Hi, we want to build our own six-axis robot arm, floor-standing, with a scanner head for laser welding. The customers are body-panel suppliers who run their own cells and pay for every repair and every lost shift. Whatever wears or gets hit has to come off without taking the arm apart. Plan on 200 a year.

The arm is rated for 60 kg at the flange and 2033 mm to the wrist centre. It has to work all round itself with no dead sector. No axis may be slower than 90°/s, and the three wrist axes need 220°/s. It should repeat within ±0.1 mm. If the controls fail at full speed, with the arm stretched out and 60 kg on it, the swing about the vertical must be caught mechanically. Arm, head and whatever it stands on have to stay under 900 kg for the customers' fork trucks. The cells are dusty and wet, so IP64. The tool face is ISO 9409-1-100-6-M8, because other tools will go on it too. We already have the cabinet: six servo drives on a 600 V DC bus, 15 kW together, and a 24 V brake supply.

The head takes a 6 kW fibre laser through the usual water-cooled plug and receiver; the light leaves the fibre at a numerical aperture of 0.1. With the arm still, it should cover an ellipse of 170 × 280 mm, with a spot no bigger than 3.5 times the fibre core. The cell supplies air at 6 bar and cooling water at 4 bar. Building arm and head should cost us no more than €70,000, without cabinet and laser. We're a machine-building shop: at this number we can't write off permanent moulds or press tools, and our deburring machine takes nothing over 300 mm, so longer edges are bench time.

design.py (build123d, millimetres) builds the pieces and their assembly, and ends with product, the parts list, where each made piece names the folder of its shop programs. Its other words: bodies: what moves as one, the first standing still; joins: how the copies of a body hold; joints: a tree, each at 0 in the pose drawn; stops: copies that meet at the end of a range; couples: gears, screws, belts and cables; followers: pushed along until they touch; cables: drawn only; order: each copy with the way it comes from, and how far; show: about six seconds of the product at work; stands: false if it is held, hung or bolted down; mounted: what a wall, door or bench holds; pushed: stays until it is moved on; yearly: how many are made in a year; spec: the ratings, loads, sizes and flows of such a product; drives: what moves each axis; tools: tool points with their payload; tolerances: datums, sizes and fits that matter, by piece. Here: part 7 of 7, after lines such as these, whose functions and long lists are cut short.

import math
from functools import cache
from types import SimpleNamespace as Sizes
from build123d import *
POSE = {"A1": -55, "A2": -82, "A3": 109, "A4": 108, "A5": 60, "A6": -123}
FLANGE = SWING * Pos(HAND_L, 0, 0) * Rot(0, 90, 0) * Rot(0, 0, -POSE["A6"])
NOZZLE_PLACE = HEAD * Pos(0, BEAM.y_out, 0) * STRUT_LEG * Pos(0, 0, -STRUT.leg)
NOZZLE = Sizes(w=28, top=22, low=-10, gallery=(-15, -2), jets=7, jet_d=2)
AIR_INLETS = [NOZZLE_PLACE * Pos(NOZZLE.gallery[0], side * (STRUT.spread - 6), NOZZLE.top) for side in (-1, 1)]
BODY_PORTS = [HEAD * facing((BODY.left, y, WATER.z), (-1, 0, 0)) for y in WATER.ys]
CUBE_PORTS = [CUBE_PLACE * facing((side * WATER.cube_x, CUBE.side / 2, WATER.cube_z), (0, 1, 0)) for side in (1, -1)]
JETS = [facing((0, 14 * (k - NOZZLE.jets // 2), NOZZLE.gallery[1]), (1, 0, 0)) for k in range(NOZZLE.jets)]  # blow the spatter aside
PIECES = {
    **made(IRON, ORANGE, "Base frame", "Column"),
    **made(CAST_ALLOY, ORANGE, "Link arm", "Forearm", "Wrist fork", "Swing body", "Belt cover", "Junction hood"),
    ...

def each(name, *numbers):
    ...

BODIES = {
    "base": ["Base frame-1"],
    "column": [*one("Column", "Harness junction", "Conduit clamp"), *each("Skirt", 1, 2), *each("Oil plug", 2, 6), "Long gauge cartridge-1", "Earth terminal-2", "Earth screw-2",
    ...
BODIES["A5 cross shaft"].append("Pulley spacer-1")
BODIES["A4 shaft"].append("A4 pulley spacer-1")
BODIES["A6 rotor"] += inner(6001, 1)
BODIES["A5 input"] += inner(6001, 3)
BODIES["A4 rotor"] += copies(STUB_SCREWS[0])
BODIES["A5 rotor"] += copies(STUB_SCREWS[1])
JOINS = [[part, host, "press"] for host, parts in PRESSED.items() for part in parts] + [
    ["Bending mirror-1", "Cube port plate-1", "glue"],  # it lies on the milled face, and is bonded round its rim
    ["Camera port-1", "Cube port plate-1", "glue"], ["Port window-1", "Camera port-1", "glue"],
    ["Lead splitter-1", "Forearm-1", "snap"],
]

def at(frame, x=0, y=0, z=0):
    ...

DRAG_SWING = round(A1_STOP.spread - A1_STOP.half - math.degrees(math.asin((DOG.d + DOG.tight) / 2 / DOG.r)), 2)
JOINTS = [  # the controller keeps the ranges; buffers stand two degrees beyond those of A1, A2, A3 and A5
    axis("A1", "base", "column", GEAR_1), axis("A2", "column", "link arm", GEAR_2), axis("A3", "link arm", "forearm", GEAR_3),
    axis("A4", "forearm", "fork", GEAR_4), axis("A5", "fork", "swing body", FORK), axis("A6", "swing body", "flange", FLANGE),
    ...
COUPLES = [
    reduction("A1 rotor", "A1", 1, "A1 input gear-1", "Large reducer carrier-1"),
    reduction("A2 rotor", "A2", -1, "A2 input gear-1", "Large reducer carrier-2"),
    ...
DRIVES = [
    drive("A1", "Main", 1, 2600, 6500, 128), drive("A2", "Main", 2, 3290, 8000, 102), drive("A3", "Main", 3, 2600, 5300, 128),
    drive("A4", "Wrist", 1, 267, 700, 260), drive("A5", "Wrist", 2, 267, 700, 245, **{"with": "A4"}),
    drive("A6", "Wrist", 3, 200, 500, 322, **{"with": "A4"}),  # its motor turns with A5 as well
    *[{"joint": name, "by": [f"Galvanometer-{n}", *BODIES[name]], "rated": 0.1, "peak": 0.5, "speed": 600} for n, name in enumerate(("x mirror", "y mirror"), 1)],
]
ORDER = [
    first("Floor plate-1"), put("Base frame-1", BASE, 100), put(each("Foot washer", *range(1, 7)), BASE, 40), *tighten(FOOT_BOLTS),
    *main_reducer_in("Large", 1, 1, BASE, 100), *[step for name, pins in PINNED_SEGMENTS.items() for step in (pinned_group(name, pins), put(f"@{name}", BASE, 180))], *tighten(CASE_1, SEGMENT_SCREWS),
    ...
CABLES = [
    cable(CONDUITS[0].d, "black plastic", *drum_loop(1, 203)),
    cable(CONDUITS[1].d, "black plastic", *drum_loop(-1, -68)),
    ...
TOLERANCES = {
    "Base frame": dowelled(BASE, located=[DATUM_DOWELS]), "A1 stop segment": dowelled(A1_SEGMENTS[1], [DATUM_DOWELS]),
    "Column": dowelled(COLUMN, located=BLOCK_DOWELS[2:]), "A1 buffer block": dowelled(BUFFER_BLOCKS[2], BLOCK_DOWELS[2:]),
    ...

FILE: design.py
product = {
    "name": "Six-axis industrial robot, 60 kg, with scanner welding head",
    "yearly": 200,
    "pieces": PIECES,
    "bodies": BODIES,
    "joins": JOINS,
    "joints": JOINTS,
    "couples": COUPLES,
    "stops": [{"joint": "drag ring", "at": side * DRAG_SWING, "between": ["Drag dog-1", f"A1 stop segment-{n}"]} for side, n in ((1, 1), (-1, 3))],
    "followers": [{"joint": "drag ring", "between": ["Drag ring-1", *each("Crush buffer", 1, 2)], "pushed": True}],
    "drives": DRIVES,
    "tools": [{"on": "Tool flange-1", "at": at(FLANGE), "payload_kg": 60}],
    # Rails, all from the control cabinet, which fuses them, and whose stop button, guard and safety monitor of A2 and A3 cut the drives and drop the brakes:
    #   600 V DC bus, six servo drives: 3 x 14 A (40 A peak) to A1, A2, A3 and 3 x 3 A (10 A peak) to A4, A5, A6, by the motor cable connector and the thick conduit to the odd plugs
    #   protective earth: a core in each motor lead, and 6 mm2 to a ring terminal each on base, column, link arm and forearm
    #   24 V 6 A brake output: the same way, two cores in each motor lead
    #   24 V 0.3 A by the data cable connector to the resolver board, which makes 12 V and 5 V; it excites six resolvers with 7 V and reads them and the thermistors, by the thin conduit and the data socket to the even plugs
    #   24 V 6 A, scanner data and the laser's interlock: by the overhead bundle and the three head connectors to the galvanometer driver and the warning lamps
    #   24 V from the laser's interlock: by thin leads in the same bundle to the thermal switch and the glass monitor
    "cables": CABLES,
    "tolerances": TOLERANCES,
    "order": ORDER,
    "show": [
        {"move": dict(zip([*POSE, "x mirror", "y mirror"], angles)), "seconds": seconds} for *angles, seconds in (
            (8, -15, 24, -4, 5, -20, 5, -8, 1), (-16, 2, 9, 1, 8, -10, -5, 8, 1), (-26, 41, -52, -3, -11, 11, 5, -8, 1.5), (-8, 34, -62, -38, -38, 70, -5, 8, 1.5), (0, 0, 0, 0, 0, 0, 0, 0, 1.5))
    ],
    "stands": False,
    "mounted": ["Floor plate-1"],
    "spec": {
        "grams": 665000 + 113000 + 25000,  # arm, floor plate, and an estimate for the scanner head
        "volts": 600, "watts": 15000, "ip": 64, "mates": [["Tool flange-1", "PCD 100"]],
        "loads": [{"on": "Tool flange-1", "newtons": 590, "way": [0, 0, -1]}],
        "flows": [{"of": "air", "bar": 6, "in": at(AIR_INLETS[0], z=10), "out": at(NOZZLE_PLACE * JETS[3], z=-2), "bore": NOZZLE.jet_d},
                  *[{"of": "water", "bar": 4, "in": at(inlet, z=10), "out": at(outlet, z=10), "bore": 3} for inlet, outlet in (BODY_PORTS, CUBE_PORTS)]],
    },
}
